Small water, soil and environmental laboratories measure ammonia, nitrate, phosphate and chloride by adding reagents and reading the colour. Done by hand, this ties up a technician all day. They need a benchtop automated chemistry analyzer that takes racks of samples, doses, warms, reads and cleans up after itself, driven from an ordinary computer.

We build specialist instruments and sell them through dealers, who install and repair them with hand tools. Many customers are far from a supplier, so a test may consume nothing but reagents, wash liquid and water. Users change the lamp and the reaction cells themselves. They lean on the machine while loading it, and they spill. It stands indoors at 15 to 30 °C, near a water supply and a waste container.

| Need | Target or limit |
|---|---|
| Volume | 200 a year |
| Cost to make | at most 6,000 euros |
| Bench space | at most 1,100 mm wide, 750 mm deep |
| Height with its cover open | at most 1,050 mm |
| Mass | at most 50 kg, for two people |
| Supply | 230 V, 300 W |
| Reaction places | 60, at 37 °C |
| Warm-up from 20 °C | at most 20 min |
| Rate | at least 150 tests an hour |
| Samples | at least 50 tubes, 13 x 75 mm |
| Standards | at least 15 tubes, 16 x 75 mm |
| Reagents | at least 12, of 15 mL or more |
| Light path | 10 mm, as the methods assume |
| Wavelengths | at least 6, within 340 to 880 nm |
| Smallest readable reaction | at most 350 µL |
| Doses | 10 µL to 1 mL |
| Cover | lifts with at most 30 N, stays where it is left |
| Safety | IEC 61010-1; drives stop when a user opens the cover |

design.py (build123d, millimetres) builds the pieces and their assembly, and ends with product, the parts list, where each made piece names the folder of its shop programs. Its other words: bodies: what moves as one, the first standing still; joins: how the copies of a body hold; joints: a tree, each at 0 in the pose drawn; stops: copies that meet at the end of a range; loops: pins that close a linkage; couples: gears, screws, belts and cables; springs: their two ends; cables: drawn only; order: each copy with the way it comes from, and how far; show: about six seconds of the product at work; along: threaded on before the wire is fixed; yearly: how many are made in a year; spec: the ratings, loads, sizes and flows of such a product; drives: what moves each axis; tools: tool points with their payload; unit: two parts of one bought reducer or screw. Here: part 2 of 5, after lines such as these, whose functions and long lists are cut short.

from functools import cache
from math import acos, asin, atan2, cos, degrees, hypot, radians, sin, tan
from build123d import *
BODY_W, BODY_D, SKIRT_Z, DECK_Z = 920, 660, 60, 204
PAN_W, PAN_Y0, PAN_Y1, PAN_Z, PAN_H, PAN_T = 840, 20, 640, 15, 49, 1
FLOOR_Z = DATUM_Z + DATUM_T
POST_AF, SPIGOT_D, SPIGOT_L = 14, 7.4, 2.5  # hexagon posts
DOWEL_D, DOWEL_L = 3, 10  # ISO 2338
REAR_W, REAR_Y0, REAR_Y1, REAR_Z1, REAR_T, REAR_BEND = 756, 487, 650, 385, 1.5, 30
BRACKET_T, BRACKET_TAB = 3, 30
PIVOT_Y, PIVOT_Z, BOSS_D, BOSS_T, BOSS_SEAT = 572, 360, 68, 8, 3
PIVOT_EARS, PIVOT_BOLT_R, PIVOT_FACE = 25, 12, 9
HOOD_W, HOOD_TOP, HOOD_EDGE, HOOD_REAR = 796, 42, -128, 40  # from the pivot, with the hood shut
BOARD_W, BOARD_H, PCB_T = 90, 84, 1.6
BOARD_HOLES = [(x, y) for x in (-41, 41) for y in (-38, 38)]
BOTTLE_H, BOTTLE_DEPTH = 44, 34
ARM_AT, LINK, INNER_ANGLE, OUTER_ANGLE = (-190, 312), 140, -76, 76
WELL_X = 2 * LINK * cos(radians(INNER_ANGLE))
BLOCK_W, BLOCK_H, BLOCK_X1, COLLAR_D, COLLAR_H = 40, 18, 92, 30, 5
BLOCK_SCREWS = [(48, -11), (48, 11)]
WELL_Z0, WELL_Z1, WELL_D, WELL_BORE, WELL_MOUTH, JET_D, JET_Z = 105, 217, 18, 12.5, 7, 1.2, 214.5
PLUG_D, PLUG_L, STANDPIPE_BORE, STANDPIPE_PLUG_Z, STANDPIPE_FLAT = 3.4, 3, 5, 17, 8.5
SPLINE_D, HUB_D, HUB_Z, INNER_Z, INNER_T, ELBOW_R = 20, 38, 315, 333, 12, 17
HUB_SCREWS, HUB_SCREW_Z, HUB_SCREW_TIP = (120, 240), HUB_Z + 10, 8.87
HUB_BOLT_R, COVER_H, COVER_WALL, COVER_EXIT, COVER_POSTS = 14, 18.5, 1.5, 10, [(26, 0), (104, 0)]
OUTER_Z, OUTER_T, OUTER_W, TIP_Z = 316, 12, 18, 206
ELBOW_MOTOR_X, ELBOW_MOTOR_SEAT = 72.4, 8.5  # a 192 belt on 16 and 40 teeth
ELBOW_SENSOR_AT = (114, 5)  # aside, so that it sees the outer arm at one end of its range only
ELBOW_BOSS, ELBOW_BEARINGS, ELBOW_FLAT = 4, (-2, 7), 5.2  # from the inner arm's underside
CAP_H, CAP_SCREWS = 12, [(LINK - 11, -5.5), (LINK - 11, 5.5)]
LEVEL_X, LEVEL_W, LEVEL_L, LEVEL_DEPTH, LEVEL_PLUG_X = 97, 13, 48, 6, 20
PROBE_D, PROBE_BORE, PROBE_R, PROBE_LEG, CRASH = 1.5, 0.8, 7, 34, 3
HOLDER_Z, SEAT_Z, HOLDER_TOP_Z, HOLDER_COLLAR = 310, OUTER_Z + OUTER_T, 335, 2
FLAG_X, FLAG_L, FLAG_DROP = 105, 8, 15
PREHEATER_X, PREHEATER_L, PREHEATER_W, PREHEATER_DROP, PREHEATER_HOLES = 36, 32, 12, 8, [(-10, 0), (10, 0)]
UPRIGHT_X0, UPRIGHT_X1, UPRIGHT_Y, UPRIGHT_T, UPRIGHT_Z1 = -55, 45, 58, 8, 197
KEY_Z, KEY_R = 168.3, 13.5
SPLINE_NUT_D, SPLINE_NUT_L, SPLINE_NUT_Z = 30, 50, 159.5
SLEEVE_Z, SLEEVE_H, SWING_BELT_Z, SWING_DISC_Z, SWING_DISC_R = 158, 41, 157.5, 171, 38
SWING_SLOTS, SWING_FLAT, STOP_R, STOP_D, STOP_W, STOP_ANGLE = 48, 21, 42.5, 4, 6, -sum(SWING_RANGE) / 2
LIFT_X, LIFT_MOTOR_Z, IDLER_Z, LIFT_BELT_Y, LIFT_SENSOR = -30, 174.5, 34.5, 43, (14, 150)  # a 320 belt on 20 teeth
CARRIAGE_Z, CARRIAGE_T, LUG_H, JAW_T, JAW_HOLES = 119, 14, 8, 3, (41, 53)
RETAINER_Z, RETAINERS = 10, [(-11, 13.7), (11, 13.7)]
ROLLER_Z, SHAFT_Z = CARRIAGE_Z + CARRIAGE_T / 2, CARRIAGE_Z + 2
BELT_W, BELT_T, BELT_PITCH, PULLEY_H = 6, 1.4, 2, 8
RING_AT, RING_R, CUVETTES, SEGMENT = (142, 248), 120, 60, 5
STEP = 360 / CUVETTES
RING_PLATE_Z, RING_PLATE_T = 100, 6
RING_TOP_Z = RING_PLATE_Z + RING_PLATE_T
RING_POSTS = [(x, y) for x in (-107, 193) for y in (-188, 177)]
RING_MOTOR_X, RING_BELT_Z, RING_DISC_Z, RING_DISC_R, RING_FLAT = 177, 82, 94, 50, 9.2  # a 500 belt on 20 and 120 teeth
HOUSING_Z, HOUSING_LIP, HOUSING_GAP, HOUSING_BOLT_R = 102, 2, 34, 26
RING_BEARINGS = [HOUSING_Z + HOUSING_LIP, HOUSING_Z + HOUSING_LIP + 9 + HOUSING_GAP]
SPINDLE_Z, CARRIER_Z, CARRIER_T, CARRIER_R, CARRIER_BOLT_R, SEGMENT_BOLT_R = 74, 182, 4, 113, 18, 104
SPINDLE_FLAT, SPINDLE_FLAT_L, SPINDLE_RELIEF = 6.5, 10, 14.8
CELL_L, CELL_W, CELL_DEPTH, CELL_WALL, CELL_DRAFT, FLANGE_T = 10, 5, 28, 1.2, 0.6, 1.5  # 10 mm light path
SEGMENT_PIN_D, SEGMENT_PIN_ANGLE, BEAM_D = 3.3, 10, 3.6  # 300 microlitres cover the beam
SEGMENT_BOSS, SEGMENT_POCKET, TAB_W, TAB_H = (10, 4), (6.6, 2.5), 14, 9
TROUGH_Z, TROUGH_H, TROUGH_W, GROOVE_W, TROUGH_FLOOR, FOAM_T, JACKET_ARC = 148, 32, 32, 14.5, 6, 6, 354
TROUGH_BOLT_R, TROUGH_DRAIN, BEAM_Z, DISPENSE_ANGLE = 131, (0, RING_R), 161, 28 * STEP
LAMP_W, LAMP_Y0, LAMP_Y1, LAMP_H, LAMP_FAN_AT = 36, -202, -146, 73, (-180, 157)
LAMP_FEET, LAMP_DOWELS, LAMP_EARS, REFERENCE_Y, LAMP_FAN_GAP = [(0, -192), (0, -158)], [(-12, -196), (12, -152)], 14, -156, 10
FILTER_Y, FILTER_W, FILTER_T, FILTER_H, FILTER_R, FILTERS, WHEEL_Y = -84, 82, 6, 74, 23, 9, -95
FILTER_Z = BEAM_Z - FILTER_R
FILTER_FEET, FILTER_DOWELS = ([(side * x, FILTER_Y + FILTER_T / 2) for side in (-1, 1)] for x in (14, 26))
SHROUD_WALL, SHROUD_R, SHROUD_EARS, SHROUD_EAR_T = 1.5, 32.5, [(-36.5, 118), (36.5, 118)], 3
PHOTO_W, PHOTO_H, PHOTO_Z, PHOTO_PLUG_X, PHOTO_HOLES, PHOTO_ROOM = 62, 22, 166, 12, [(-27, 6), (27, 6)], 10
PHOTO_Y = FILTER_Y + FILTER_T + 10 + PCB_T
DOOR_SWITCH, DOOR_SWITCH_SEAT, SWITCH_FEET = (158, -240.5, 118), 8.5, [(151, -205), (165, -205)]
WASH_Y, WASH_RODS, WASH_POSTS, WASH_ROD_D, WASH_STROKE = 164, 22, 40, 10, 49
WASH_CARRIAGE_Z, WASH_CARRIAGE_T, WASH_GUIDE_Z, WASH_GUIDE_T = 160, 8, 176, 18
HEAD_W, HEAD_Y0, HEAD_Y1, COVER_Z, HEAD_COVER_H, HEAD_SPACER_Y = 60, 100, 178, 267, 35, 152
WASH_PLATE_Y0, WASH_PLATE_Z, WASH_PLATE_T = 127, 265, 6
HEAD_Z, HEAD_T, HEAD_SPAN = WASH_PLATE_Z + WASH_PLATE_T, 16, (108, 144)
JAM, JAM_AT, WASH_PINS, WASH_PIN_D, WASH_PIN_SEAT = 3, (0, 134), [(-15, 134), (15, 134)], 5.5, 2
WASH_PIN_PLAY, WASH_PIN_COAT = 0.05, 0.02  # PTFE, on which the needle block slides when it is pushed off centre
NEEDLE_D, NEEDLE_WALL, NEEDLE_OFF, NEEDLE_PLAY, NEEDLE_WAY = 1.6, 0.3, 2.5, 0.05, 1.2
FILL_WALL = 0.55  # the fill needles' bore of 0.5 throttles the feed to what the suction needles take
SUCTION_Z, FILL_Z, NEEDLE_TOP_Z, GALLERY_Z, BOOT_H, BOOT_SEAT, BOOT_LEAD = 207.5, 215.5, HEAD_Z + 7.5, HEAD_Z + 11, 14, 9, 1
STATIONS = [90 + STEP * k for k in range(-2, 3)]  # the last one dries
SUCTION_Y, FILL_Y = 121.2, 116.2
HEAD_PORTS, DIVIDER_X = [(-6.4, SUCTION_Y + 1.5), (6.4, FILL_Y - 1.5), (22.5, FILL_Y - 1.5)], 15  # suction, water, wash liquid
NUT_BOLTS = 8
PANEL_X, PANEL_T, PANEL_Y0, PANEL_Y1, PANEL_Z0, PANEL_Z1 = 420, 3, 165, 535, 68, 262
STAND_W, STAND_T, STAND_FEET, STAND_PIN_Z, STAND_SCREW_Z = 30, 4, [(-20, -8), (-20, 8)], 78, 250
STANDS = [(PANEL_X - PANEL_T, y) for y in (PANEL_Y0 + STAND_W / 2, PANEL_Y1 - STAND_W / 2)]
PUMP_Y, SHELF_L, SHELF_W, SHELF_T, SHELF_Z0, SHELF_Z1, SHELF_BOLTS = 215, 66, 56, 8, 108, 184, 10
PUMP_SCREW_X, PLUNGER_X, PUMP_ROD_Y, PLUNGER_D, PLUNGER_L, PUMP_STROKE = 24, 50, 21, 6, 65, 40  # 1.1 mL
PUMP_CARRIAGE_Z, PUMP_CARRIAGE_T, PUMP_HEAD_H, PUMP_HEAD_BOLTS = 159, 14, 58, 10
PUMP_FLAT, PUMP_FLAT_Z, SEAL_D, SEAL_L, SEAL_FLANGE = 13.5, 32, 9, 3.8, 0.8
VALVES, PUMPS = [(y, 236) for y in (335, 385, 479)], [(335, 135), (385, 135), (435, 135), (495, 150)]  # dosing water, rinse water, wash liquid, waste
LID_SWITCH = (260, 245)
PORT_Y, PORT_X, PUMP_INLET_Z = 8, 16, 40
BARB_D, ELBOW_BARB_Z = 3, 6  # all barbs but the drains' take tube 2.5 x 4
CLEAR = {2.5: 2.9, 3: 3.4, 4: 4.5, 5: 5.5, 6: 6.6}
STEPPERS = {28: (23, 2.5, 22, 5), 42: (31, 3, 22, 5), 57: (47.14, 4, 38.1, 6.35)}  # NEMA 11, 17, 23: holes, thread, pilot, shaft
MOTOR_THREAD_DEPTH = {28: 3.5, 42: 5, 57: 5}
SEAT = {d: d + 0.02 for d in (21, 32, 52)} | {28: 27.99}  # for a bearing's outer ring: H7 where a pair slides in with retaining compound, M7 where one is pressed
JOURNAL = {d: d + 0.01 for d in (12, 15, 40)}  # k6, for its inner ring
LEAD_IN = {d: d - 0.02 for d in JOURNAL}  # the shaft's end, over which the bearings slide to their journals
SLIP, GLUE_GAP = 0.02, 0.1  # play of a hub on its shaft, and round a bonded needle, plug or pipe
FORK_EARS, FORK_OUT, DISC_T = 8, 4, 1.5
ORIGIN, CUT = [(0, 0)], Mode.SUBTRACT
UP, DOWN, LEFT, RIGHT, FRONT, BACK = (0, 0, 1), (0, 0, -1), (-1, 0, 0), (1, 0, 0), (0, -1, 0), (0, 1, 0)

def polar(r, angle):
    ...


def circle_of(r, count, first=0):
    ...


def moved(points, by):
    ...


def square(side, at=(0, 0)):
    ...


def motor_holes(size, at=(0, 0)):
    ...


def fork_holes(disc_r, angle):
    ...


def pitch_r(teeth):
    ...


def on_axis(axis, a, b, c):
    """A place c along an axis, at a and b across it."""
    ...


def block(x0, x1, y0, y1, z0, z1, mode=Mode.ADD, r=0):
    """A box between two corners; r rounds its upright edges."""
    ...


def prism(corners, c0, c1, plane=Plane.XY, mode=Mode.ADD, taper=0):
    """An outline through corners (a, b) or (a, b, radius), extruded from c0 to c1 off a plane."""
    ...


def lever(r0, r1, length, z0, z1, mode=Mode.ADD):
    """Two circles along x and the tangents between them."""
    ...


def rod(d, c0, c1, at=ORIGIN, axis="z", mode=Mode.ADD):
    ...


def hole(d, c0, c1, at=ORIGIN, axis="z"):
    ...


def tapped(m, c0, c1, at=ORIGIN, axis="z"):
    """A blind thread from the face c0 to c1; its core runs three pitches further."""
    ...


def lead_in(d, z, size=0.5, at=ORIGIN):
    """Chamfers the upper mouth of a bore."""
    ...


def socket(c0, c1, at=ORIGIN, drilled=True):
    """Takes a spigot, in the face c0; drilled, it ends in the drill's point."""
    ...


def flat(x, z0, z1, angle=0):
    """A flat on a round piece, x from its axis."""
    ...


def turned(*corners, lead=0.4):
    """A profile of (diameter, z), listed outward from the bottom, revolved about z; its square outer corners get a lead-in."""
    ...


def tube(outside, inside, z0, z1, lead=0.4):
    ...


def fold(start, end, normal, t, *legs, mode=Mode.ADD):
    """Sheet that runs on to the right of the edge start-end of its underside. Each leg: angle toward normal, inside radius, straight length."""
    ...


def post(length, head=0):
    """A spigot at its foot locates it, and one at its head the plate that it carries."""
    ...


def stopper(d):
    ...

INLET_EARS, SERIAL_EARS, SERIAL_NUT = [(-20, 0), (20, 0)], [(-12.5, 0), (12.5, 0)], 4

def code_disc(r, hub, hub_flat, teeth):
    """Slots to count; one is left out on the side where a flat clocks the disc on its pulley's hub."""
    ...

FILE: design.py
def make_swing_disc():
    """Its lug meets a pin at each end of the swing; the arm finds home by turning slowly until the forks count no more."""
    with BuildPart() as disc:
        code_disc(SWING_DISC_R, 43.5, SWING_FLAT, SWING_SLOTS)
        block(SWING_DISC_R - 1, STOP_R + 2.5, -STOP_W / 2, STOP_W / 2, 0, DISC_T)
    return disc.part


JAW_X, JAW_Z = LIFT_X + pitch_r(20) + BELT_T / 2, CARRIAGE_Z + CARRIAGE_T + LUG_H / 2


def make_lift_carriage():
    t, back = CARRIAGE_T, UPRIGHT_Y - 0.5
    with BuildPart() as carriage:
        prism([(-19, -19, 12), (19, -19, 12), (19, back), (JAW_X, back), (JAW_X, 32), (-19, 24, 8)], 0, t)
        block(JAW_X, -19, -19, back, 0, t - 3, CUT)  # clears the idler
        block(JAW_X, -8, 36, back, t, t + LUG_H)
        block(-19, 19, -19, 20, RETAINER_Z, t, CUT)  # two washers lap the bearing here
        hole(3, 0, RETAINER_Z, RETAINERS)
        hole(SEAT[28], 2, t)
        lead_in(SEAT[28], RETAINER_Z)
        hole(24, 0, 2)
        tapped(3, back, back - 8, [(0, t / 2)], "y")
        tapped(3, JAW_X, JAW_X + 8, [(y, t + LUG_H / 2) for y in JAW_HOLES], "x")
    return carriage.part


def make_belt_jaw():
    with BuildPart() as jaw:
        block(-10, 10, -LUG_H / 2, LUG_H / 2, 0, JAW_T, r=1.5)
        hole(CLEAR[3], 0, JAW_T, [(y - sum(JAW_HOLES) / 2, 0) for y in JAW_HOLES])
    return jaw.part


def make_wash_block():
    """Holds the wash well and brings water to it; a collar round the arm's post keeps spills off the spline."""
    port = [(WELL_X, JET_Z - DECK_Z)]
    with BuildPart() as part:
        block(-BLOCK_W / 2, BLOCK_X1, -BLOCK_W / 2, BLOCK_W / 2, 0, BLOCK_H, r=6)
        rod(COLLAR_D, BLOCK_H, BLOCK_H + COLLAR_H)
        hole(SPLINE_D + 1, 0, BLOCK_H + COLLAR_H)
        hole(SPLINE_NUT_D + 2, 0, SPLINE_NUT_Z + SPLINE_NUT_L + 1.5 - DECK_Z)
        hole(WELL_D + GLUE_GAP, 0, WELL_Z1 - DECK_Z, [(WELL_X, 0)])
        hole(WELL_MOUTH, 0, BLOCK_H, [(WELL_X, 0)])
        hole(CLEAR[4], 0, BLOCK_H, BLOCK_SCREWS)
        hole(8, BLOCK_H - 5, BLOCK_H, BLOCK_SCREWS)
        tapped(5, BLOCK_W / 2, BLOCK_W / 2 - 6, port, "y")
        hole(2, 0, BLOCK_W / 2 - 6, port, "y")
    return part.part


def make_wash_well():
    """Water runs round its neck to two opposed jets, which rinse the whole probe as it is lowered between them."""
    top, jets, neck = WELL_Z1 - WELL_Z0, JET_Z - WELL_Z0, WELL_BORE + 3
    with BuildPart() as well:
        turned((4, 0), (7, 0), (7, 12), (WELL_D, 12), (WELL_D, 2 * jets - top), (neck, 2 * jets - top), (neck, top), (WELL_BORE, top), (WELL_BORE, 19), (4, 16.45), lead=0.3)
        hole(JET_D, -neck, neck, [(0, jets)], "x")
    return well.part


# ======== Arm

def make_arm_hub():
    """Two set screws sit in grooves of the spline, and clock it."""
    h = INNER_Z - HUB_Z
    with BuildPart() as hub:
        turned((SPLINE_D + SLIP, 0), (HUB_D - 8, 0), (HUB_D, 5), (HUB_D, h), (SPLINE_D + SLIP, h))
        tapped(3, h, h - 9, circle_of(HUB_BOLT_R, 3, 60))
        with Locations(*[Rot(0, 0, a) for a in HUB_SCREWS]):
            hole(3, 0, HUB_D, [(0, HUB_SCREW_Z - HUB_Z)], "x")
    return hub.part


def make_inner_arm():
    t = INNER_T
    with BuildPart() as arm:
        lever(HUB_D / 2, ELBOW_R, LINK, 0, t)
        rod(28, -ELBOW_BOSS, 0, [(LINK, 0)])
        hole(SEAT[21], ELBOW_BEARINGS[0], t, [(LINK, 0)])  # two 6801
        lead_in(SEAT[21], t, at=[(LINK, 0)])
        hole(18, -ELBOW_BOSS, t, [(LINK, 0)])
        block(ELBOW_MOTOR_X - 15.5, ELBOW_MOTOR_X + 15.5, -15.5, 15.5, ELBOW_MOTOR_SEAT, t, CUT, r=3.5)
        hole(24, 0, t, [(ELBOW_MOTOR_X, 0)])
        hole(4, 0, t, motor_holes(28, (ELBOW_MOTOR_X, 0)))  # room to tension the belt
        hole(CLEAR[3], 0, t, circle_of(HUB_BOLT_R, 3, 60))
        hole(3, 0, t, COVER_POSTS)
        hole(5, 0, t, [ELBOW_SENSOR_AT])
        block(33, 54, -10, 10, 0, t, CUT, r=5)
    return arm.part


def make_arm_cover():
    w = COVER_WALL
    with BuildPart() as cover:
        lever(HUB_D / 2, ELBOW_R, LINK, 0, COVER_H)
        fillet(cover.edges().group_by(Axis.Z)[-1], 2)
        lever(HUB_D / 2 - w, ELBOW_R - w, LINK, 0, COVER_H - w, CUT)
        rod(9, 0, COVER_H - w, COVER_POSTS)
        hole(CLEAR[3], 0, COVER_H, COVER_POSTS)
        hole(6.2, 3, COVER_H, COVER_POSTS)
        hole(9, -HUB_D, -HUB_D / 4, [(0, COVER_EXIT)], "x")  # the sleeve leaves here
    return cover.part


ELBOW_TOP, ELBOW_GAP = INNER_Z + INNER_T + 1 + PULLEY_H, ELBOW_BEARINGS[1] - ELBOW_BEARINGS[0] - 5
ELBOW_FLATS = [(OUTER_T / 2 - 2, OUTER_T / 2 + 2), (ELBOW_TOP - PULLEY_H - OUTER_Z, ELBOW_TOP - OUTER_Z)]


def make_elbow_shaft():
    """Hollow, for the probe tube and two leads. The outer arm's set screw sits in a notch, and the pulley's on a flat."""
    neck, end, top = (z - OUTER_Z for z in (INNER_Z + ELBOW_BEARINGS[0], INNER_Z + INNER_T, ELBOW_TOP))
    with BuildPart() as shaft:
        turned((7, 0), (12 - SLIP, 0), (12 - SLIP, OUTER_T), (14.5, OUTER_T), (14.5, neck), (JOURNAL[12], neck), (JOURNAL[12], end), (LEAD_IN[12], end + 0.5), (LEAD_IN[12], top), (7, top), lead=0.5)
        for span in ELBOW_FLATS:
            flat(ELBOW_FLAT, *span, 180)
    return shaft.part


def make_elbow_spacer():
    with BuildPart() as spacer:
        tube(20.9, 18, 0, ELBOW_GAP, lead=0.3)
    return spacer.part


def make_elbow_bush():
    with BuildPart() as bush:
        tube(14.5, 12.1, 0, ELBOW_GAP, lead=0.2)
    return bush.part


def make_outer_arm():
    t = OUTER_T
    with BuildPart() as arm:
        lever(OUTER_W / 2 + 2, OUTER_W / 2, LINK, 0, t)
        hole(12, 0, t)
        hole(3, -OUTER_W, 0, [(0, t / 2)], "x")
        hole(2.5, 0, t, moved(PREHEATER_HOLES, (PREHEATER_X, 0)))
        block(53, 70, -5.5, 5.5, 0, t, CUT, r=3.5)  # the tube comes up here
        block(LEVEL_X - LEVEL_L / 2 - 1.5, LEVEL_X + LEVEL_L / 2 + 1.5, -LEVEL_W / 2 - 0.5, LEVEL_W / 2 + 0.5, t - LEVEL_DEPTH, t, CUT, r=3)
        hole(8, 0, t, [(LINK, 0)])
        hole(2.5, 0, t, CAP_SCREWS)
    return arm.part


def make_probe_holder():
    """Insulates the probe, and is guided through the whole depth of the arm; its stem meets the cap in a crash."""
    seat, top, bore = SEAT_Z - HOLDER_Z, HOLDER_TOP_Z - HOLDER_Z, PROBE_D + NEEDLE_PLAY
    with BuildPart() as holder:
        turned((3, 0), (7.95, 0), (7.95, seat), (14, seat), (14, seat + HOLDER_COLLAR), (6, seat + HOLDER_COLLAR), (6, top), (bore, top), (bore, top - 11), (3, top - 11.5), lead=0.2)
    return holder.part


PROBE_STRAIGHT = HOLDER_TOP_Z - TIP_Z
PROBE_LEG_Z = TIP_Z + PROBE_STRAIGHT + PROBE_R


def make_probe():
    with BuildPart() as probe:
        with BuildLine(Plane.XZ):
            stem = Line((0, 0), (0, PROBE_STRAIGHT))
            bend = JernArc((0, PROBE_STRAIGHT), (0, 1), PROBE_R, 90)
            Line((-PROBE_R, PROBE_STRAIGHT + PROBE_R), (-PROBE_R - PROBE_LEG, PROBE_STRAIGHT + PROBE_R))
        with BuildSketch():
            Circle(PROBE_D / 2)
            Circle(PROBE_BORE / 2, mode=CUT)
        sweep()
    return probe.part


def make_probe_flag():
    """Rides on the probe's leg, close over the crash sensor."""
    with BuildPart() as flag:
        block(-2.5, FLAG_DROP, -5, 5, 0, FLAG_L)
        hole(PROBE_D + GLUE_GAP, 0, FLAG_L)
    return flag.part


SPRING_WIRE, SPRING_D, SPRING_COILS, SPRING_FREE, SPRING_FITTED = 0.5, 8, 3, 13, HOLDER_TOP_Z + CRASH - SEAT_Z - HOLDER_COLLAR


def make_probe_spring():
    with BuildPart() as spring:
        tube(SPRING_D, SPRING_D - 2 * SPRING_WIRE, 0, SPRING_FITTED, lead=0)
    return spring.part


def make_probe_cap():
    """Houses the spring; the probe's leg slides in the slot of its fin, and can't turn."""
    w, room, fin, slot = OUTER_W / 2, HOLDER_TOP_Z + CRASH - SEAT_Z, PROBE_LEG_Z + CRASH + 1.5 - SEAT_Z, PROBE_D / 2 + 0.25
    with BuildPart() as cap:
        rod(OUTER_W, 0, CAP_H)
        block(-15, 0, -w, w, 0, CAP_H)
        block(-15, -8, -2.8, 2.8, CAP_H, fin)
        hole(15, 0, room)
        hole(3, room, CAP_H)
        block(-15, 0, -slot, slot, room, fin, CUT)
        hole(CLEAR[2.5], 0, CAP_H, moved(CAP_SCREWS, (-LINK, 0)))
    return cap.part


# ======== Reaction unit

WASH_AT = (0, WASH_Y)
WASH_ROD_AT, WASH_POST_AT = ([(-x, WASH_Y), (x, WASH_Y)] for x in (WASH_RODS, WASH_POSTS))
WASH_SENSOR_AT = (-12, WASH_Y - 7)
TROUGH_BOLTS, HOUSING_DOWELS = circle_of(TROUGH_BOLT_R, 4, 45), circle_of(HOUSING_BOLT_R, 3, 30)[:2]
DOWELS = LAMP_DOWELS + FILTER_DOWELS + HOUSING_DOWELS


def make_ring_plate():
    t = RING_PLATE_T
    with BuildPart() as plate:
        block(-122, 210, -212, 192, 0, t, r=10)
        for window in ((-100, -30, -170, -110), (50, 175, -170, -108), (-100, -70, -70, 70), (40, 175, 112, 150), (60, 130, -35, 75), (-70, 25, 45, 130)):
            block(*window, 0, t, CUT, r=10)
        hole(42.4, 0, t)
        hole(22.4, 0, t, [WASH_AT])
        hole(40, 0, t, [(RING_MOTOR_X, 0)])
        hole(5.5, 0, t, motor_holes(57, (RING_MOTOR_X, 0)))  # room to tension the belt
        hole(CLEAR[4], 0, t, RING_POSTS + LAMP_FEET + TROUGH_BOLTS + WASH_POST_AT)
        socket(0, t, RING_POSTS)
        socket(t, 0, TROUGH_BOLTS + WASH_POST_AT)
        hole(DOWEL_D - 0.01, 0, t, DOWELS)
        hole(CLEAR[3], 0, t, FILTER_FEET + motor_holes(42, WASH_AT))
        hole(4, 0, t, circle_of(HOUSING_BOLT_R, 3, 90))
        hole(3, 0, t, fork_holes(RING_DISC_R, 180) + SWITCH_FEET)
    return plate.part


def make_switch_bracket():
    """Holds the lamp door's switch at the front edge of the ring plate."""
    t, w, z = BRACKET_T, 12, DOOR_SWITCH[2] - RING_TOP_Z
    with BuildPart() as bracket:
        block(-w, w, 0, t, 2 * t, z + 8)
        fold((w, 0, 2 * t), (-w, 0, 2 * t), BACK, t, (90, t, 28))
        hole(CLEAR[3], 0, t, moved(SWITCH_FEET, (-DOOR_SWITCH[0], -DOOR_SWITCH[1] - DOOR_SWITCH_SEAT)))
        hole(5, 0, t, [(0, z)], "y")
    return bracket.part


def make_spindle_housing():
    z0, top = RING_TOP_Z - HOUSING_Z, HOUSING_LIP + 18 + HOUSING_GAP
    with BuildPart() as housing:
        turned((27, 0), (42, 0), (42, z0), (64, z0), (64, z0 + 6), (42, z0 + 6), (42, top), (SEAT[32], top), (SEAT[32], HOUSING_LIP), (27, HOUSING_LIP))
        hole(CLEAR[4], z0, z0 + 6, circle_of(HOUSING_BOLT_R, 3, 90))
        hole(DOWEL_D + 0.1, z0, z0 + 6, HOUSING_DOWELS)
    return housing.part


def make_spindle_spacer():
    with BuildPart() as spacer:
        tube(31.9, 27, 0, HOUSING_GAP)
    return spacer.part


def make_spindle_bush():
    with BuildPart() as bush:
        tube(19, 15.1, 0, HOUSING_GAP)
    return bush.part


RELIEF_SPAN = (RING_BEARINGS[0] + 10 - SPINDLE_Z, RING_BEARINGS[1] - 1 - SPINDLE_Z)


def make_spindle():
    """Its flange carries the ring and sheds drips clear of the bearings. It is tight in them at its two journals only."""
    start, neck, top = RING_BEARINGS[0] - SPINDLE_Z, RING_BEARINGS[1] + 9 - SPINDLE_Z, CARRIER_Z - SPINDLE_Z
    d, (a, b) = JOURNAL[15], RELIEF_SPAN
    with BuildPart() as spindle:
        turned((0, 0), (LEAD_IN[15], 0), (LEAD_IN[15], start - 0.5), (d, start), (d, a), (SPINDLE_RELIEF, a + 1), (SPINDLE_RELIEF, b - 1), (d, b), (d, neck),
               (20, neck), (20, top - 8), (48, top - 8), (48, top), (19.9, top), (19.9, top + 6), (0, top + 6), lead=0.5)
        flat(SPINDLE_FLAT, 0, SPINDLE_FLAT_L, -90)
        hole(4, top - 8, top, circle_of(CARRIER_BOLT_R, 3))
    return spindle.part


def make_ring_disc():
    with BuildPart() as disc:
        code_disc(RING_DISC_R, 20, RING_FLAT, CUVETTES)
    return disc.part


def make_carrier():
    t = CARRIER_T
    with BuildPart() as carrier:
        rod(2 * CARRIER_R, 0, t)
        hole(20, 0, t)
        hole(50, 0, t, circle_of(65, 6, 30))
        hole(CLEAR[4], 0, t, circle_of(CARRIER_BOLT_R, 3))
        hole(3, 0, t, circle_of(SEGMENT_BOLT_R, CUVETTES // SEGMENT))
        for side in (-1, 1):
            hole(SEGMENT_PIN_D + 0.2, 0, t, circle_of(SEGMENT_BOLT_R, CUVETTES // SEGMENT, side * SEGMENT_PIN_ANGLE))
    return carrier.part


def make_cuvette_segment():
    """Five cells of ultraviolet-clear acrylic hang from a flange, which two pins locate; z = 0 is its underside. It has a tab to lift it by, and a boss that keeps its thumb screw."""
    half, wall, k, rim = STEP * SEGMENT / 2 - 0.1, CELL_WALL, 2 * tan(radians(CELL_DRAFT)), RING_R + 10
    with BuildPart() as segment:
        with BuildSketch():
            with BuildLine():
                outer, inner = (CenterArc((0, 0), r, -half, 2 * half) for r in (rim, SEGMENT_BOLT_R - 6))
                Line(outer @ 0, inner @ 0)
                Line(outer @ 1, inner @ 1)
            make_face()
        extrude(amount=FLANGE_T)
        for z0, z1, grow, mode in ((-CELL_DEPTH - wall, 0, 2 * wall - k * wall, Mode.ADD), (-CELL_DEPTH, FLANGE_T, 0, CUT)):
            with BuildSketch(Plane.XY.offset(z0)):
                with PolarLocations(RING_R, SEGMENT, -STEP * (SEGMENT // 2), STEP * SEGMENT):
                    Rectangle(CELL_L + grow, CELL_W + grow)
            extrude(amount=z1 - z0, taper=-CELL_DRAFT, mode=mode)
        prism([(rim - 2.1, -TAB_W / 2), (rim - 0.5, -TAB_W / 2), (rim - 0.5, TAB_W / 2), (rim - 2.1, TAB_W / 2)], FLANGE_T, FLANGE_T + TAB_H, taper=1)
        for (d, z), mode in ((SEGMENT_BOSS, Mode.ADD), (SEGMENT_POCKET, CUT), ((CLEAR[3], SEGMENT_BOSS[1]), CUT)):
            rod(d, 0, z, [(SEGMENT_BOLT_R, 0)], mode=mode)
        rod(SEGMENT_PIN_D, -2.5, 0, [polar(SEGMENT_BOLT_R, side * SEGMENT_PIN_ANGLE) for side in (-1, 1)])
    return segment.part


def make_trough():
    """Its groove drains under the wash head, so that a spill never rises to the beam."""
    with BuildPart() as trough:
        tube(2 * RING_R + TROUGH_W, 2 * RING_R - TROUGH_W, 0, TROUGH_H, lead=0)
        with BuildSketch(Plane.XY.offset(TROUGH_FLOOR)):
            Circle(RING_R + GROOVE_W / 2)
            Circle(RING_R - GROOVE_W / 2, mode=CUT)
        extrude(amount=TROUGH_H, mode=CUT)
        tapped(4, 0, 14, TROUGH_BOLTS)
        socket(0, TROUGH_H, TROUGH_BOLTS)
        hole(8, 0, TROUGH_FLOOR, [TROUGH_DRAIN])
        hole(BEAM_D, -RING_R - TROUGH_W, 0, [(0, BEAM_Z - TROUGH_Z)], "y")
    return trough.part


def shouldered(d, bore, length):
    """A round pillar with a spigot at each end."""
    turned((bore, -SPIGOT_L), (SPIGOT_D, -SPIGOT_L), (SPIGOT_D, 0), (d, 0), (d, length), (SPIGOT_D, length), (SPIGOT_D, length + SPIGOT_L), (bore, length + SPIGOT_L), lead=0.3)


def make_trough_spacer():
    with BuildPart() as spacer:
        shouldered(12, CLEAR[4], TROUGH_Z - RING_TOP_Z)
    return spacer.part


def make_trough_jacket():
    """Foam round the trough, open at the beam."""
    with BuildPart() as jacket:
        with BuildSketch(Plane.XZ):
            with Locations((RING_R + TROUGH_W / 2, 0)):
                Rectangle(FOAM_T, TROUGH_H, align=Align.MIN)
        revolve(axis=Axis.Z, revolution_arc=JACKET_ARC)
    return jacket.part


def make_lamp_house():
    """Light leaves it by the lens only; the fan cools the block."""
    w, beam = LAMP_W / 2, [(0, BEAM_Z - RING_TOP_Z)]
    with BuildPart() as house:
        block(-w, w, LAMP_Y0, LAMP_Y1, 0, LAMP_H)
        hole(20, LAMP_Y0, LAMP_Y0 + 40, beam, "y")
        hole(10, LAMP_Y0, LAMP_Y1, beam, "y")
        hole(12.1, LAMP_Y1 - 4, LAMP_Y1, beam, "y")
        hole(5.5, beam[0][1], LAMP_H, [(0, REFERENCE_Y)])
        tapped(3, LAMP_Y0, LAMP_Y0 + 8, moved([(-LAMP_EARS, 0), (LAMP_EARS, 0)], beam[0]), "y")
        tapped(3, w, w - 7, moved(square(32, LAMP_FAN_AT), (0, -RING_TOP_Z)), "x")
        tapped(4, 0, 12, LAMP_FEET)
        hole(DOWEL_D + 0.1, 0, 6, LAMP_DOWELS)
    return house.part


def make_filter_bracket():
    """Lies in x and y, with its back on z = 0."""
    t, low = FILTER_T, (0, -RING_TOP_Z)
    with BuildPart() as bracket:
        block(-FILTER_W / 2, FILTER_W / 2, 0, FILTER_H, 0, t)
        hole(22.2, 0, t, moved([(0, FILTER_Z)], low))
        hole(CLEAR[2.5], 0, t, moved(motor_holes(28, (0, FILTER_Z)), low))
        hole(5.2, t - 1, t, moved(motor_holes(28, (0, FILTER_Z)), low))
        hole(10, 0, t, moved([(0, BEAM_Z)], low))
        hole(12.1, 2, t, moved([(0, BEAM_Z)], low))
        hole(5, 0, t, moved([(0, FILTER_Z - FILTER_R)], low))
        hole(3, 0, t, moved(PHOTO_HOLES, (0, PHOTO_Z - RING_TOP_Z)) + moved(SHROUD_EARS, low))
        tapped(3, 0, 8, [(x, t / 2) for x, _ in FILTER_FEET], "y")
        hole(DOWEL_D + 0.1, 0, 6, [(x, t / 2) for x, _ in FILTER_DOWELS], "y")
    return bracket.part


FILTER_PLACES = circle_of(FILTER_R, FILTERS)[:-1]


def make_filter_wheel():
    """Eight filters, 340 to 880 nm; the ninth place stays dark."""
    with BuildPart() as wheel:
        turned((5, 0), (60, 0), (60, 5), (14, 5), (14, 10), (5, 10), lead=0)
        hole(8, 0, 5, FILTER_PLACES)
        hole(10.1, 0, 3.5, FILTER_PLACES)
        hole(3, 0, 7, [(0, 7.5)], "x")
    return wheel.part


def make_wheel_cover():
    """Shuts the filter wheel in, against the bracket (z = 0) and the ring plate (y = 0); its snout reaches to the trough's beam hole."""
    t, r, low = SHROUD_WALL, SHROUD_R, (0, -RING_TOP_Z)
    depth, axis, beam = FILTER_Y - WHEEL_Y + 1 + t, FILTER_Z - RING_TOP_Z, moved([(0, BEAM_Z)], low)
    with BuildPart() as cover:
        block(-FILTER_W / 2, FILTER_W / 2, SHROUD_EARS[0][1] - RING_TOP_Z - 5, SHROUD_EARS[0][1] - RING_TOP_Z + 5, 0, SHROUD_EAR_T, r=2)
        for inset, mode in ((0, Mode.ADD), (t, CUT)):
            with BuildSketch():
                with BuildLine():
                    arch = CenterArc((0, axis), r - inset, 0, 180)
                    Polyline(arch @ 1, (inset - r, 0), (r - inset, 0), arch @ 0)
                make_face()
            extrude(amount=depth - inset, dir=UP, mode=mode)
        rod(10, depth, FILTER_Y + RING_R - TROUGH_W / 2 - 0.6, beam)
        hole(6, 0, RING_R, beam)
        hole(CLEAR[3], 0, SHROUD_EAR_T, moved(SHROUD_EARS, low))
    return cover.part


DETECTOR_DEPTH = PHOTO_Y - FILTER_Y - FILTER_T + PHOTO_ROOM + SHROUD_WALL
PHOTO_PLUGS = [(side * PHOTO_PLUG_X, BEAM_Z) for side in (-1, 1)]


def make_detector_cover():
    """Shuts the photometer board in, against the bracket's back (z = 0); its two posts clamp the board."""
    t, w, h, depth = SHROUD_WALL, PHOTO_W / 2 + 3, PHOTO_H / 2 + 2.5, DETECTOR_DEPTH
    with BuildPart() as cover:
        block(-w, w, -h, h, -depth, 0, r=2)
        block(t - w, w - t, t - h, h - t, t - depth, 0, CUT, r=0.5)
        rod(7, t - depth, t - depth + PHOTO_ROOM, PHOTO_HOLES)
        hole(CLEAR[3], -depth, 0, PHOTO_HOLES)
        hole(8, -depth, 0, moved(PHOTO_PLUGS, (0, -PHOTO_Z)))
    return cover.part


def nut_seat(t, at):
    """Takes the flanged nut of a Tr8 screw."""
    hole(10.2, 0, t, [at])
    hole(3, 0, t, moved([(0, -NUT_BOLTS), (0, NUT_BOLTS)], at))


def make_wash_carriage():
    with BuildPart() as carriage:
        block(-30, 30, -13, 13, 0, WASH_CARRIAGE_T, r=6)
        nut_seat(WASH_CARRIAGE_T, (0, 0))
        hole(CLEAR[4], 0, WASH_CARRIAGE_T, moved(WASH_ROD_AT, (0, -WASH_Y)))
        socket(WASH_CARRIAGE_T, 0, moved(WASH_ROD_AT, (0, -WASH_Y)))
    return carriage.part


WASH_ROD_L = WASH_PLATE_Z - WASH_CARRIAGE_Z - WASH_CARRIAGE_T


def make_wash_rod():
    with BuildPart() as part:
        shouldered(WASH_ROD_D - 0.06, 0, WASH_ROD_L)
        tapped(4, -SPIGOT_L, 14 - SPIGOT_L)
        tapped(4, WASH_ROD_L + SPIGOT_L, WASH_ROD_L + SPIGOT_L - 14)
    return part.part


def make_guide_spacer():
    return post(WASH_GUIDE_Z - RING_TOP_Z, SPIGOT_L)


def make_wash_guide():
    t, own = WASH_GUIDE_T, (0, -WASH_Y)
    with BuildPart() as guide:
        block(-48, 48, -13, 13, 0, t)
        hole(WASH_ROD_D, 0, t, moved(WASH_ROD_AT, own))
        hole(CLEAR[4], 0, t, moved(WASH_POST_AT, own))
        socket(0, t, moved(WASH_POST_AT, own), drilled=False)
        hole(11, 0, t)
        hole(5, 0, t, moved([WASH_SENSOR_AT], own))
    return guide.part


SUCTION_AT = [polar(RING_R + NEEDLE_OFF, a) for a in STATIONS]
FILL_AT = [polar(RING_R - NEEDLE_OFF, a) for a in STATIONS]


def make_wash_plate():
    t = WASH_PLATE_T
    with BuildPart() as plate:
        block(-HEAD_W / 2, HEAD_W / 2, WASH_PLATE_Y0, HEAD_Y1, 0, t)
        hole(CLEAR[4], 0, t, WASH_ROD_AT)
        socket(0, t, WASH_ROD_AT, drilled=False)
        hole(CLEAR[3], 0, t, WASH_PINS)
        hole(WASH_PIN_D, t - WASH_PIN_SEAT, t, WASH_PINS)
        hole(4, 0, t, [(0, HEAD_SPACER_Y)])
    return plate.part


WASH_WIRE, WASH_SPRING_D, WASH_COILS, WASH_FREE, WASH_FITTED = 0.6, 9.5, 3, 13, 8  # two press with 5.4 N, and with 8.6 N at the stop


def make_wash_pin():
    """Guides the wash head, and stops it at its step; z = 0 is the wash plate's top."""
    d, step, head = WASH_PIN_D - WASH_PIN_PLAY - 2 * WASH_PIN_COAT, HEAD_T + JAM, HEAD_T + WASH_FITTED
    with BuildPart() as pin:
        turned((0, -WASH_PIN_SEAT), (d, -WASH_PIN_SEAT), (d, step), (7.5, step), (7.5, head), (11, head), (11, head + 2), (0, head + 2), lead=0.2)
        tapped(3, -WASH_PIN_SEAT, 10 - WASH_PIN_SEAT)
    return pin.part


def make_wash_spring():
    with BuildPart() as spring:
        tube(WASH_SPRING_D, WASH_SPRING_D - 2 * WASH_WIRE, 0, WASH_FITTED, lead=0)
    return spring.part


def make_wash_head():
    """The sprung needle block: it stays behind if a needle meets something, and its switch then stops the drive.
    One gallery joins the suction needles; a plug parts the other, so that the first station fills with wash liquid and the next three with water."""
    t, w, z = HEAD_T, HEAD_W / 2, GALLERY_Z - HEAD_Z
    with BuildPart() as head:
        block(-w, w, *HEAD_SPAN, 0, t)
        hole(WASH_PIN_D, 0, t, WASH_PINS)
        hole(5, 0, t, [JAM_AT])
        hole(NEEDLE_D + NEEDLE_PLAY, 0, NEEDLE_TOP_Z - HEAD_Z, SUCTION_AT + FILL_AT)  # each needle stops on the step
        hole(NEEDLE_WAY, 0, z, SUCTION_AT + FILL_AT[:-1])
        hole(PLUG_D + GLUE_GAP, -w, w, [(SUCTION_Y, z), (FILL_Y, z)], "x")  # a plug is cemented into each end
        tapped(6, t, t - 4.6, HEAD_PORTS)
    return head.part


def make_gallery_plug():
    return stopper(PLUG_D)


def make_wash_cover():
    t, w, y0, y1, h = 1, HEAD_W / 2 - 0.5, HEAD_Y0 + 0.5, HEAD_Y1 + 2, HEAD_COVER_H
    with BuildPart() as cover:
        block(-w, w, y0, y1, h - t, h)
        for start, end in (((-w, y0, h), (-w, y1, h)), ((w, y0, h), (-w, y0, h)), ((w, y1, h), (w, y0, h))):
            fold(start, end, DOWN, t, (90, t, h - 2 * t))
        hole(CLEAR[4], h - t, h, [(0, HEAD_SPACER_Y)])
    return cover.part


def needle(z, wall=NEEDLE_WALL):
    with BuildPart() as part:
        tube(NEEDLE_D, NEEDLE_D - 2 * wall, 0, NEEDLE_TOP_Z - z, lead=0)
    return part.part


def make_suction_needle():
    return needle(SUCTION_Z)


def make_fill_needle():
    return needle(FILL_Z, FILL_WALL)


def make_boot_needle():
    return needle(SUCTION_Z + BOOT_H - BOOT_SEAT)


def make_drying_boot():
    """Two needles hold it square to its cell, and the outer one sucks."""
    with BuildPart() as boot:
        block(-CELL_L / 2 + 0.5, CELL_L / 2 - 0.5, -CELL_W / 2 + 0.4, CELL_W / 2 - 0.4, 0, BOOT_H)
        chamfer(boot.edges().group_by(Axis.Z)[0], BOOT_LEAD)
        hole(NEEDLE_D + NEEDLE_PLAY, BOOT_H - BOOT_SEAT, BOOT_H, [(-NEEDLE_OFF, 0), (NEEDLE_OFF, 0)])
        hole(NEEDLE_WAY, 0, BOOT_H, [(NEEDLE_OFF, 0)])
    return boot.part


# ======== Fluid panel and dosing pump; x from the panel's face, y from the pump's middle

PUMP_SCREW_AT, PLUNGER_AT, PUMP_ROD_AT, PUMP_SENSOR_AT = (PUMP_SCREW_X, 0), (PLUNGER_X, 0), (PUMP_SCREW_X, PUMP_ROD_Y), (PUMP_SCREW_X, -PUMP_ROD_Y + 2)

SHELF_SCREWS = [(PUMP_Y + y, z + SHELF_T / 2) for z in (SHELF_Z0, SHELF_Z1) for y in (-SHELF_BOLTS, SHELF_BOLTS)]
PUMP_HEAD_SCREWS = [(PLUNGER_X, -PUMP_HEAD_BOLTS), (PLUNGER_X, PUMP_HEAD_BOLTS)]
VALVE_HOLES, PUMP_HOLES = [(0, -12), (0, 12)], [(0, -20), (0, 20)]
UNIT_SCREWS = [p for at in VALVES for p in moved(VALVE_HOLES, at)] + [p for at in PUMPS for p in moved(PUMP_HOLES, at)]


STAND_PINS, STAND_SCREWS = ([(y, z) for _, y in STANDS] for z in (STAND_PIN_Z, STAND_SCREW_Z))


def make_panel_stand():
    """The fluid panel lies against its face x = 0."""
    t, w = STAND_T, STAND_W / 2
    with BuildPart() as stand:
        block(-t, 0, -w, w, 2 * t, STAND_SCREW_Z + 10 - FLOOR_Z)
        fold((0, w, 2 * t), (0, -w, 2 * t), LEFT, t, (90, t, 22))
        hole(CLEAR[4], 0, t, STAND_FEET)
        hole(4, -t, 0, [(0, z - FLOOR_Z) for z in (STAND_PIN_Z, STAND_SCREW_Z)], "x")
    return stand.part


def make_fluid_panel():
    """Its slots sit on two shoulder screws. With the two screws above the deck undone, it lifts out of the side housing with all its pumps and valves."""
    t = PANEL_T
    with BuildPart() as panel:
        block(-t, 0, PANEL_Y0, PANEL_Y1, PANEL_Z0, PANEL_Z1)
        for y, z in STAND_PINS:
            prism([(y - 2.7, z), (y - 2.7, z - 4), (y - 7, PANEL_Z0), (y + 7, PANEL_Z0), (y + 2.7, z - 4), (y + 2.7, z)], -t, 0, Plane.YZ, CUT)
        hole(5.4, -t, 0, STAND_PINS, "x")
        hole(CLEAR[4], -t, 0, SHELF_SCREWS + STAND_SCREWS, "x")
        hole(CLEAR[3], -t, 0, UNIT_SCREWS, "x")
        hole(5, -t, 0, [LID_SWITCH], "x")
    return panel.part


def shelf():
    block(0, SHELF_L, -SHELF_W / 2, SHELF_W / 2, 0, SHELF_T)
    tapped(4, 0, 9, [(y, SHELF_T / 2) for y in (-SHELF_BOLTS, SHELF_BOLTS)], "x")


def make_motor_shelf():
    with BuildPart() as part:
        shelf()
        hole(22.2, 0, SHELF_T, [PUMP_SCREW_AT])
        hole(CLEAR[3], 0, SHELF_T, motor_holes(42, PUMP_SCREW_AT))
        hole(6, 2, SHELF_T, [PUMP_ROD_AT])
    return part.part


def make_head_shelf():
    with BuildPart() as part:
        shelf()
        hole(PLUNGER_D + 0.1, 0, SHELF_T, [PLUNGER_AT])
        hole(CLEAR[3], 0, SHELF_T, PUMP_HEAD_SCREWS)
        hole(6, 0, 6, [PUMP_ROD_AT])
        hole(5, 0, SHELF_T, [PUMP_SENSOR_AT])
        hole(11, 0, SHELF_T, [PUMP_SCREW_AT])
    return part.part


def make_pump_rod():
    with BuildPart() as part:
        tube(5.96, 0, 0, SHELF_Z1 + 6 - SHELF_Z0 - 2.2)
    return part.part


def make_pump_carriage():
    t = PUMP_CARRIAGE_T
    with BuildPart() as carriage:
        block(PUMP_SCREW_X - 12, PLUNGER_X + 7, -24, 28, 0, t)
        nut_seat(t, PUMP_SCREW_AT)
        hole(6, 0, t, [PUMP_ROD_AT])
        hole(CLEAR[3], 0, t, [PLUNGER_AT])
    return carriage.part


def make_plunger():
    with BuildPart() as plunger:
        tube(PLUNGER_D - 0.05, 0, 0, PLUNGER_L, lead=0.6)
        tapped(3, 0, 7)
    return plunger.part


def make_pump_head():
    """The plunger displaces liquid in its bore; its foot clamps the seal's flange on the shelf. Water comes in at one flat, a pressure sensor sits on the other, and the port on top leads to the probe."""
    h, port = PUMP_HEAD_H, [(0, PUMP_INLET_Z)]
    with BuildPart() as head:
        turned((SEAL_D + 2.2, 0), (30, 0), (30, h), (6, h), (6, h - 6), (2, h - 6), (2, h - 9.7), (6.5, h - 11), (6.5, SEAL_L), (SEAL_D, SEAL_L), (SEAL_D, SEAL_FLANGE), (SEAL_D + 2.2, SEAL_FLANGE), lead=0.2)
        for side in (-1, 1):
            flat(PUMP_FLAT, PUMP_FLAT_Z, h, 90 * side)
            tapped(5, side * PUMP_FLAT, side * (PUMP_FLAT - 5), port, "y")
        hole(2, -PUMP_FLAT, PUMP_FLAT, port, "y")
        tapped(3, 0, 9, moved(PUMP_HEAD_SCREWS, (-PLUNGER_X, 0)))
    return head.part


# ======== Boards, bare

def board(w, h, holes):
    with BuildPart() as part:
        block(-w / 2, w / 2, -h / 2, h / 2, 0, PCB_T)
        if holes:
            hole(3.2, 0, PCB_T, holes)
    return part.part


def make_axis_board():
    return board(BOARD_W, BOARD_H, BOARD_HOLES)


def make_photometer_board():
    return board(PHOTO_W, PHOTO_H, PHOTO_HOLES)


def make_level_board():
    return board(LEVEL_L, LEVEL_W, [])


# ======== Bought parts, to their catalogue sizes

def hexagon(across, z0, z1, mode=Mode.ADD):
    prism(circle_of(across / 2 / cos(radians(30)), 6), z0, z1, mode=mode)


@cache
def screw(standard, m, length):
    head = {2.5: 4.5, 3: 5.5, 4: 7, 5: 8.5, 6: 10}[m]
    with BuildPart() as part:
        if standard == "ISO4762":
            turned((0, -length), (m, -length), (m, 0), (head, 0), (head, m), (0, m), lead=0.1 * m)
            hexagon(0.8 * m, 0.45 * m, m, CUT)
        elif standard == "ISO7380":
            turned((0, -length), (m, -length), (m, 0), (1.9 * m, 0), (1.9 * m, 0.1 * m), (1.5 * m, 0.38 * m), (0.8 * m, 0.55 * m), (0, 0.55 * m), lead=0)
            hexagon(0.62 * m, 0.2 * m, m, CUT)
        elif standard == "ISO10642":
            turned((0, -length), (m, -length), (m, -0.62 * m), (2.24 * m, 0), (0, 0), lead=0)
            hexagon(0.62 * m, -0.44 * m, 0, CUT)
        else:  # ISO 4026 set screw
            tube(m, 0, -length, 0, lead=0.12 * m)
            hexagon(m / 2, -0.4 * length, 0, CUT)
    return part.part


@cache
def ring(outside, inside, z0, z1, lead=0):
    with BuildPart() as part:
        tube(outside, inside, z0, z1, lead)
    return part.part


BEARINGS = {"6808": (40, 52, 7), "6801": (12, 21, 5), "6001": (12, 28, 8), "6002": (15, 32, 9)}


def inner_ring(name):
    d, outside, width = BEARINGS[name]
    return ring(d + 0.32 * (outside - d), d, 0, width, 0.3)


def outer_ring(name):
    d, outside, width = BEARINGS[name]
    return ring(outside, d + 0.32 * (outside - d) + 0.1, 0, width, 0.3)


@cache
def nut(m, across, height):
    with BuildPart() as part:
        hexagon(across, 0, height)
        hole(m, 0, height)
    return part.part


@cache
def lock_nut(m, across, height, top):
    with BuildPart() as part:
        hexagon(across, 0, height)
        rod(across - 0.5, height, top)
        hole(m, 0, top)
    return part.part


@cache
def spacer(m, length, stud=0):
    """Hexagon spacer with a stud below z = 0 and a thread in its top."""
    with BuildPart() as part:
        hexagon({3: 5.5, 4: 7}[m], 0, length)
        rod(m, -(stud or 1.5 * m), 0)
        hole(m, length - min(10, length - 2), length)
    return part.part


@cache
def stud():
    with BuildPart() as part:
        rod(3, 0, 8)
    return part.part


@cache
def stepper(size, length, bore=0):
    """Its face is z = 0, and its plug lies toward -y."""
    _, m, pilot, shaft = STEPPERS[size]
    with BuildPart() as case:
        block(-size / 2, size / 2, -size / 2, size / 2, -length, 0)
        chamfer(case.edges().filter_by(Axis.Z), size / 14)
        rod(pilot, 0, 2)
        block(-7, 7, -size / 2 - 4, 0, 2 - length, 9 - length)
        hole((bore or shaft) + 0.06, -20, 2)
        hole(m, -MOTOR_THREAD_DEPTH[size], 0, motor_holes(size))
    return case.part


@cache
def stepper_shaft(size, length):
    d = STEPPERS[size][3]
    with BuildPart() as shaft:
        tube(d, 0, -20, length, lead=0.3)
        block(d / 2 - 0.5, d, -d, d, 5, length, CUT)
    return shaft.part


LEAD, LEAD_SCREW_L = 4, 86


@cache
def lead_nut():
    """Its flange lies on z = 0; the sprung half above it takes up the backlash."""
    with BuildPart() as part:
        turned((8.06, -11), (10, -11), (10, 0), (22, 0), (22, 3.5), (10, 3.5), (10, 15), (8.06, 15), lead=0.3)
        hole(CLEAR[3], 0, 3.5, [(0, -NUT_BOLTS), (0, NUT_BOLTS)])
    return part.part


@cache
def pulley(teeth, bore, hubs=(), screw_z=None, disc_flat=None):
    """Flanged, for a 2 mm pitch belt 6 wide; hubs are (diameter, from, to). A set screw lies along +x."""
    # Bore and hubs are machined to order by the supplier; the teeth of pulleys and belts are left plain
    d = 2 * pitch_r(teeth) - BELT_T
    with BuildPart() as part:
        turned((0, 0), (d + 5, 0), (d + 5, 0.8), (d, 0.8), (d, PULLEY_H - 0.8), (d + 5, PULLEY_H - 0.8), (d + 5, PULLEY_H), (0, PULLEY_H), lead=0)
        for hub in hubs:
            rod(*hub)
        if disc_flat:
            flat(*disc_flat)
        hole(bore + SLIP, -30, 30)
        if screw_z:
            hole(3, 0, d + 9, [(0, screw_z)], "x")
    return part.part


def belt(teeth0, teeth1, distance):
    with BuildPart() as part:
        for side, mode in ((1, Mode.ADD), (-1, CUT)):
            lever(pitch_r(teeth0) + side * BELT_T / 2, pitch_r(teeth1) + side * BELT_T / 2, distance, 1, 1 + BELT_W, mode)
    return part.part


IDLER_SEAT, IDLER_SHANK = UPRIGHT_Y - LIFT_BELT_Y, 17


def idler_stud():
    with BuildPart() as part:
        turned((0, -3.1), (9, -3.1), (9, -0.1), (4.94, -0.1), (4.94, PULLEY_H + 0.1), (9, PULLEY_H + 0.1), (9, IDLER_SEAT), (5, IDLER_SEAT), (5, IDLER_SEAT + IDLER_SHANK), (0, IDLER_SEAT + IDLER_SHANK), lead=0)
        hexagon(3, -3.1, -1, CUT)
    return part.part


GROOVES = circle_of(SPLINE_D / 2 + 0.5, 3)


def spline_shaft():
    top = INNER_Z - SHAFT_Z
    with BuildPart() as shaft:
        turned((0, 0), (12, 0), (12, 8), (17, 8), (17, 13), (SPLINE_D, 13), (SPLINE_D, top), (12, top), (12, 20), (0, 20))
        hole(4, 13, top, GROOVES)
        hole(5, 0, 12)
    return shaft.part


def spline_nut():
    with BuildPart() as part:
        tube(SPLINE_NUT_D, SPLINE_D + 0.06, 0, SPLINE_NUT_L)
        rod(3.94, 1, SPLINE_NUT_L - 1, GROOVES)
        hole(3.1, KEY_R, SPLINE_NUT_D, [(0, KEY_Z - SPLINE_NUT_Z)], "x")
    return part.part


@cache
def fork_sensor():
    """Hangs under z = 0; x counts from the rim of its disc."""
    with BuildPart() as part:
        block(-6.5, 7, -3.5, 3.5, -11, 0)
        block(1, 7, -11.5, 11.5, -2, 0)
        block(-6.5, 1.5, -4, 4, -7.5, -3.5, CUT)
        hole(3.2, -2, 0, [(FORK_OUT, -FORK_EARS), (FORK_OUT, FORK_EARS)])
    return part.part


@cache
def pivot_case():
    with BuildPart() as case:
        rod(24, -70, 0)
        block(-PIVOT_EARS - 6, PIVOT_EARS + 6, -15, 15, 0, 3, r=6)
        hole(CLEAR[4], 0, 3, [(-PIVOT_EARS, 0), (PIVOT_EARS, 0)])
        hole(12.06, -34, 3)
        hole(16.06, -34.1, -29.9)
    return case.part


@cache
def pivot_shaft():
    with BuildPart() as shaft:
        turned((0, -34), (16, -34), (16, -30), (12, -30), (12, 3.1), (36, 3.1), (36, PIVOT_FACE), (0, PIVOT_FACE), lead=0)
        hole(4, 3.1, PIVOT_FACE, circle_of(PIVOT_BOLT_R, 3, 90))
    return shaft.part


def rubber_foot():
    with BuildPart() as foot:
        turned((0, 0), (34, 0), (40, PAN_Z), (6, PAN_Z), (6, PAN_Z + 9), (0, PAN_Z + 9), lead=0)
    return foot.part


def hood_stop():
    h = PIVOT_Z + HOOD_REAR - REAR_Z1
    with BuildPart() as part:
        turned((CLEAR[3], 0), (18, 0), (14, h), (6.5, h), (6.5, 4), (CLEAR[3], 4))
    return part.part


def grommet(bore, groove, t):
    """Sits in a wall from z = 0 to t."""
    with BuildPart() as part:
        turned((bore, -1.5), (groove + 2, -1.5), (groove + 2, 0), (groove, 0), (groove, t), (groove + 2, t), (groove + 2, t + 1.5), (bore, t + 1.5))
    return part.part


def fan(size, depth, holes, d):
    with BuildPart() as part:
        block(-size / 2, size / 2, -size / 2, size / 2, 0, depth, r=3)
        hole(size - 3, 0, depth)
        rod(size * 0.45, 0, depth)
        with Locations((0, 0, depth / 2)), PolarLocations(size * 0.35, 7):
            Box(size * 0.29, 1, depth * 0.8, rotation=(40, 0, 0))
        hole(d, 0, depth, square(holes))
    return part.part


def brick(w, h, depth, m, holes, *extras):
    """A unit that is screwed to a panel by its back, z = 0; extras are blocks for its plugs and ports."""
    with BuildPart() as part:
        block(-w / 2, w / 2, -h / 2, h / 2, 0, depth, r=2)
        for extra in extras:
            block(*extra)
        hole(m, 0, 7, holes)
    return part.part


def mains_inlet():
    """Put in from outside; its flange lies on z = 0."""
    with BuildPart() as part:
        block(-13.75, 13.75, -21.75, 21.75, 0, 50, r=3)
        block(-24, 24, -23.25, 23.25, -3, 0, r=3)
        block(-12, 12, -19, 0, -3, 10, CUT, r=2)
        hole(CLEAR[3], -3, 0, INLET_EARS)
    return part.part


def serial_socket():
    """Put in from inside; its flange, with two riveted nuts, lies on z = 0."""
    with BuildPart() as part:
        block(-9.25, 9.25, -5.25, 5.25, -6, 14 - REAR_T, r=3)
        block(-15.5, 15.5, -6.25, 6.25, 0, SERIAL_NUT, r=1)
        block(-8, 8, -4, 4, -6, 0, CUT, r=2)
        hole(3, 0, SERIAL_NUT, SERIAL_EARS)
    return part.part


@cache
def diaphragm_pump(w, h, depth):
    """It draws at its -x port."""
    with BuildPart() as part:
        add(brick(w, h, depth, 3, PUMP_HOLES))
        rod(depth - 4, -h / 2 - 1.3 * depth, -h / 2, [(0, depth / 2)], "y")
        rod(BARB_D, h / 2, h / 2 + 10, [(-PORT_Y, PORT_X), (PORT_Y, PORT_X)], "y")
    return part.part


@cache
def solenoid_valve(ways):
    with BuildPart() as part:
        add(brick(26, 32, 22, 3, VALVE_HOLES))
        rod(20, 22, 46)
        rod(BARB_D, -23, -16, [(PORT_Y, PORT_X)], "y")
        rod(BARB_D, 16, 23, [(-PORT_Y, PORT_X), (PORT_Y, PORT_X)][:ways - 1], "y")
    return part.part


@cache
def fitting(m, thread, barb):
    with BuildPart() as part:
        hexagon(m + 2, 0, 3)
        rod(m, -thread, 0)
        rod(BARB_D, 3, 3 + barb)
        hole(1.6, -thread, 3 + barb)
    return part.part


@cache
def elbow_fitting():
    """Its barb looks toward +y."""
    with BuildPart() as part:
        hexagon(8, 0, 3)
        rod(6, -4, 9)
        rod(BARB_D, 0, 9, [(0, ELBOW_BARB_Z)], "y")
        hole(2, -4, ELBOW_BARB_Z + 1)
        hole(2, 0, 9, [(0, ELBOW_BARB_Z)], "y")
    return part.part


def compression_fitting():
    with BuildPart() as part:
        hexagon(8, 0, 8)
        rod(6, -5, 0)
        hole(1.6, -5, 8)
        hole(2, 1, 8)
    return part.part


def drain_fitting():
    with BuildPart() as part:
        hexagon(10, 0, 4)
        rod(8, 1 - TROUGH_FLOOR, 0)
        rod(7, 4, 14)
        hole(5, 1 - TROUGH_FLOOR, 14)
    return part.part


def pressure_sensor():
    with BuildPart() as part:
        hexagon(10, 0, 5)
        turned((0, -4), (5, -4), (5, 5), (10, 5), (10, 22), (0, 22))
    return part.part


def lip_seal():
    """Its flange lies on z = 0."""
    bore = PLUNGER_D - 0.05
    with BuildPart() as part:
        turned((bore, 0), (SEAL_D + 2, 0), (SEAL_D + 2, SEAL_FLANGE), (SEAL_D, SEAL_FLANGE), (SEAL_D, SEAL_L), (bore, SEAL_L), lead=0)
    return part.part


def preheater():
    """Hangs under z = 0, with a tube nut at each end."""
    w, half = PREHEATER_W / 2, PREHEATER_L / 2
    with BuildPart() as part:
        block(-half, half, -w, w, -PREHEATER_W, 0, r=1.5)
        rod(5, -half - 3, half + 3, [(0, -PREHEATER_DROP)], "x")
        hole(CLEAR[2.5], -PREHEATER_W, 0, PREHEATER_HOLES)
    return part.part


def heater():
    with BuildPart() as part:
        tube(2 * RING_R + 8, 2 * RING_R - 28, -1.5, 0, lead=0)
        hole(16, -1.5, 0, [TROUGH_DRAIN])
    return part.part


@cache
def thumb_screw():
    with BuildPart() as part:
        turned((0, -8), (3, -8), (3, 0), (12, 0), (12, 4), (0, 4))  # its knurl is left plain
    return part.part


@cache
def shoulder_screw():
    """Its shoulder stands on z = 0."""
    with BuildPart() as part:
        turned((0, -6), (4, -6), (4, 0), (5, 0), (5, PANEL_T + 0.3), (9, PANEL_T + 0.3), (9, PANEL_T + 4), (0, PANEL_T + 4), lead=0.15)
        hexagon(3, PANEL_T + 2, PANEL_T + 4, CUT)
    return part.part


def snap_bushing():
    """Sits in a wall from z = 0 to REAR_T; four fingers hold it."""
    with BuildPart() as part:
        turned((8.4, -2), (13, -2), (13, 0), (9.9, 0), (9.9, REAR_T), (10.7, REAR_T), (9.4, 5), (8.4, 5), (8.4, 0), (7, -0.5), (7, -1.3), lead=0)
        with Locations((0, 0, 3)), PolarLocations(5, 4):
            Box(3, 1.5, 6, mode=CUT)
    return part.part


@cache
def bulkhead(m, across, barb, bore):
    with BuildPart() as part:
        hexagon(across, 0, 4)
        rod(m, -8, 0)
        rod(barb, -16, 14)
        hole(bore, -16, 14)
    return part.part


def lamp():
    with BuildPart() as part:
        block(-LAMP_EARS - 4, LAMP_EARS + 4, -11, 11, -2, 0, r=4)
        turned((0, -8), (14, -8), (14, 0), (19.9, 0), (19.9, 8), (9, 8), (9, 27), (3, 31), (0, 31), lead=0)
        hole(CLEAR[3], -2, 0, [(-LAMP_EARS, 0), (LAMP_EARS, 0)])
    return part.part


def lens():
    with BuildPart() as part:
        with Locations((0, 0, 4 - 10)):
            Sphere(10)
        rod(12, 0, 4, mode=Mode.INTERSECT)
    return part.part


def bottle():
    h = BOTTLE_H
    with BuildPart() as part:
        block(-17.5, 17.5, -7.5, 7.5, 0, h, r=6.5)
        rod(13, h, h + 3)
        block(-16.5, 16.5, -6.5, 6.5, 1, h - 1, CUT, r=5.5)
        hole(11, h - 1, h + 3)
    return part.part


# ======== Places

CASE = Rot(0, 0, -90)  # the front of the case looks toward -x


def spread(shape, points, c, way=UP, frame=CASE):
    """Copies at points across a direction and c along its axis, each with its +z that way."""
    axis = "xyz"[[abs(v) for v in way].index(1)]
    return [frame * on_axis(axis, a, b, c) * Rot(0 if sum(way) > 0 else 180, 0, 0) * shape for a, b in points]


def cap(m, length):
    return screw("ISO4762", m, length)


def button(m, length):
    return screw("ISO7380", m, length)


def flat_head(m, length):
    return screw("ISO10642", m, length)


def set_screw(place, tip, z):
    """M3 x 5, along +x of a hub, with its tip that far from the axis."""
    return place * on_axis("x", 0, z, tip + 5) * screw("ISO4026", 3, 5)


TO_FRONT, TO_BACK = Rot(90, 0, 0), Rot(-90, 0, 0)  # +z toward -y, toward +y
TO_RIGHT, TO_LEFT = Rot(90, 0, 0) * Rot(0, 90, 0), Rot(90, 0, 0) * Rot(0, -90, 0)  # +z toward +x, toward -x; +y up
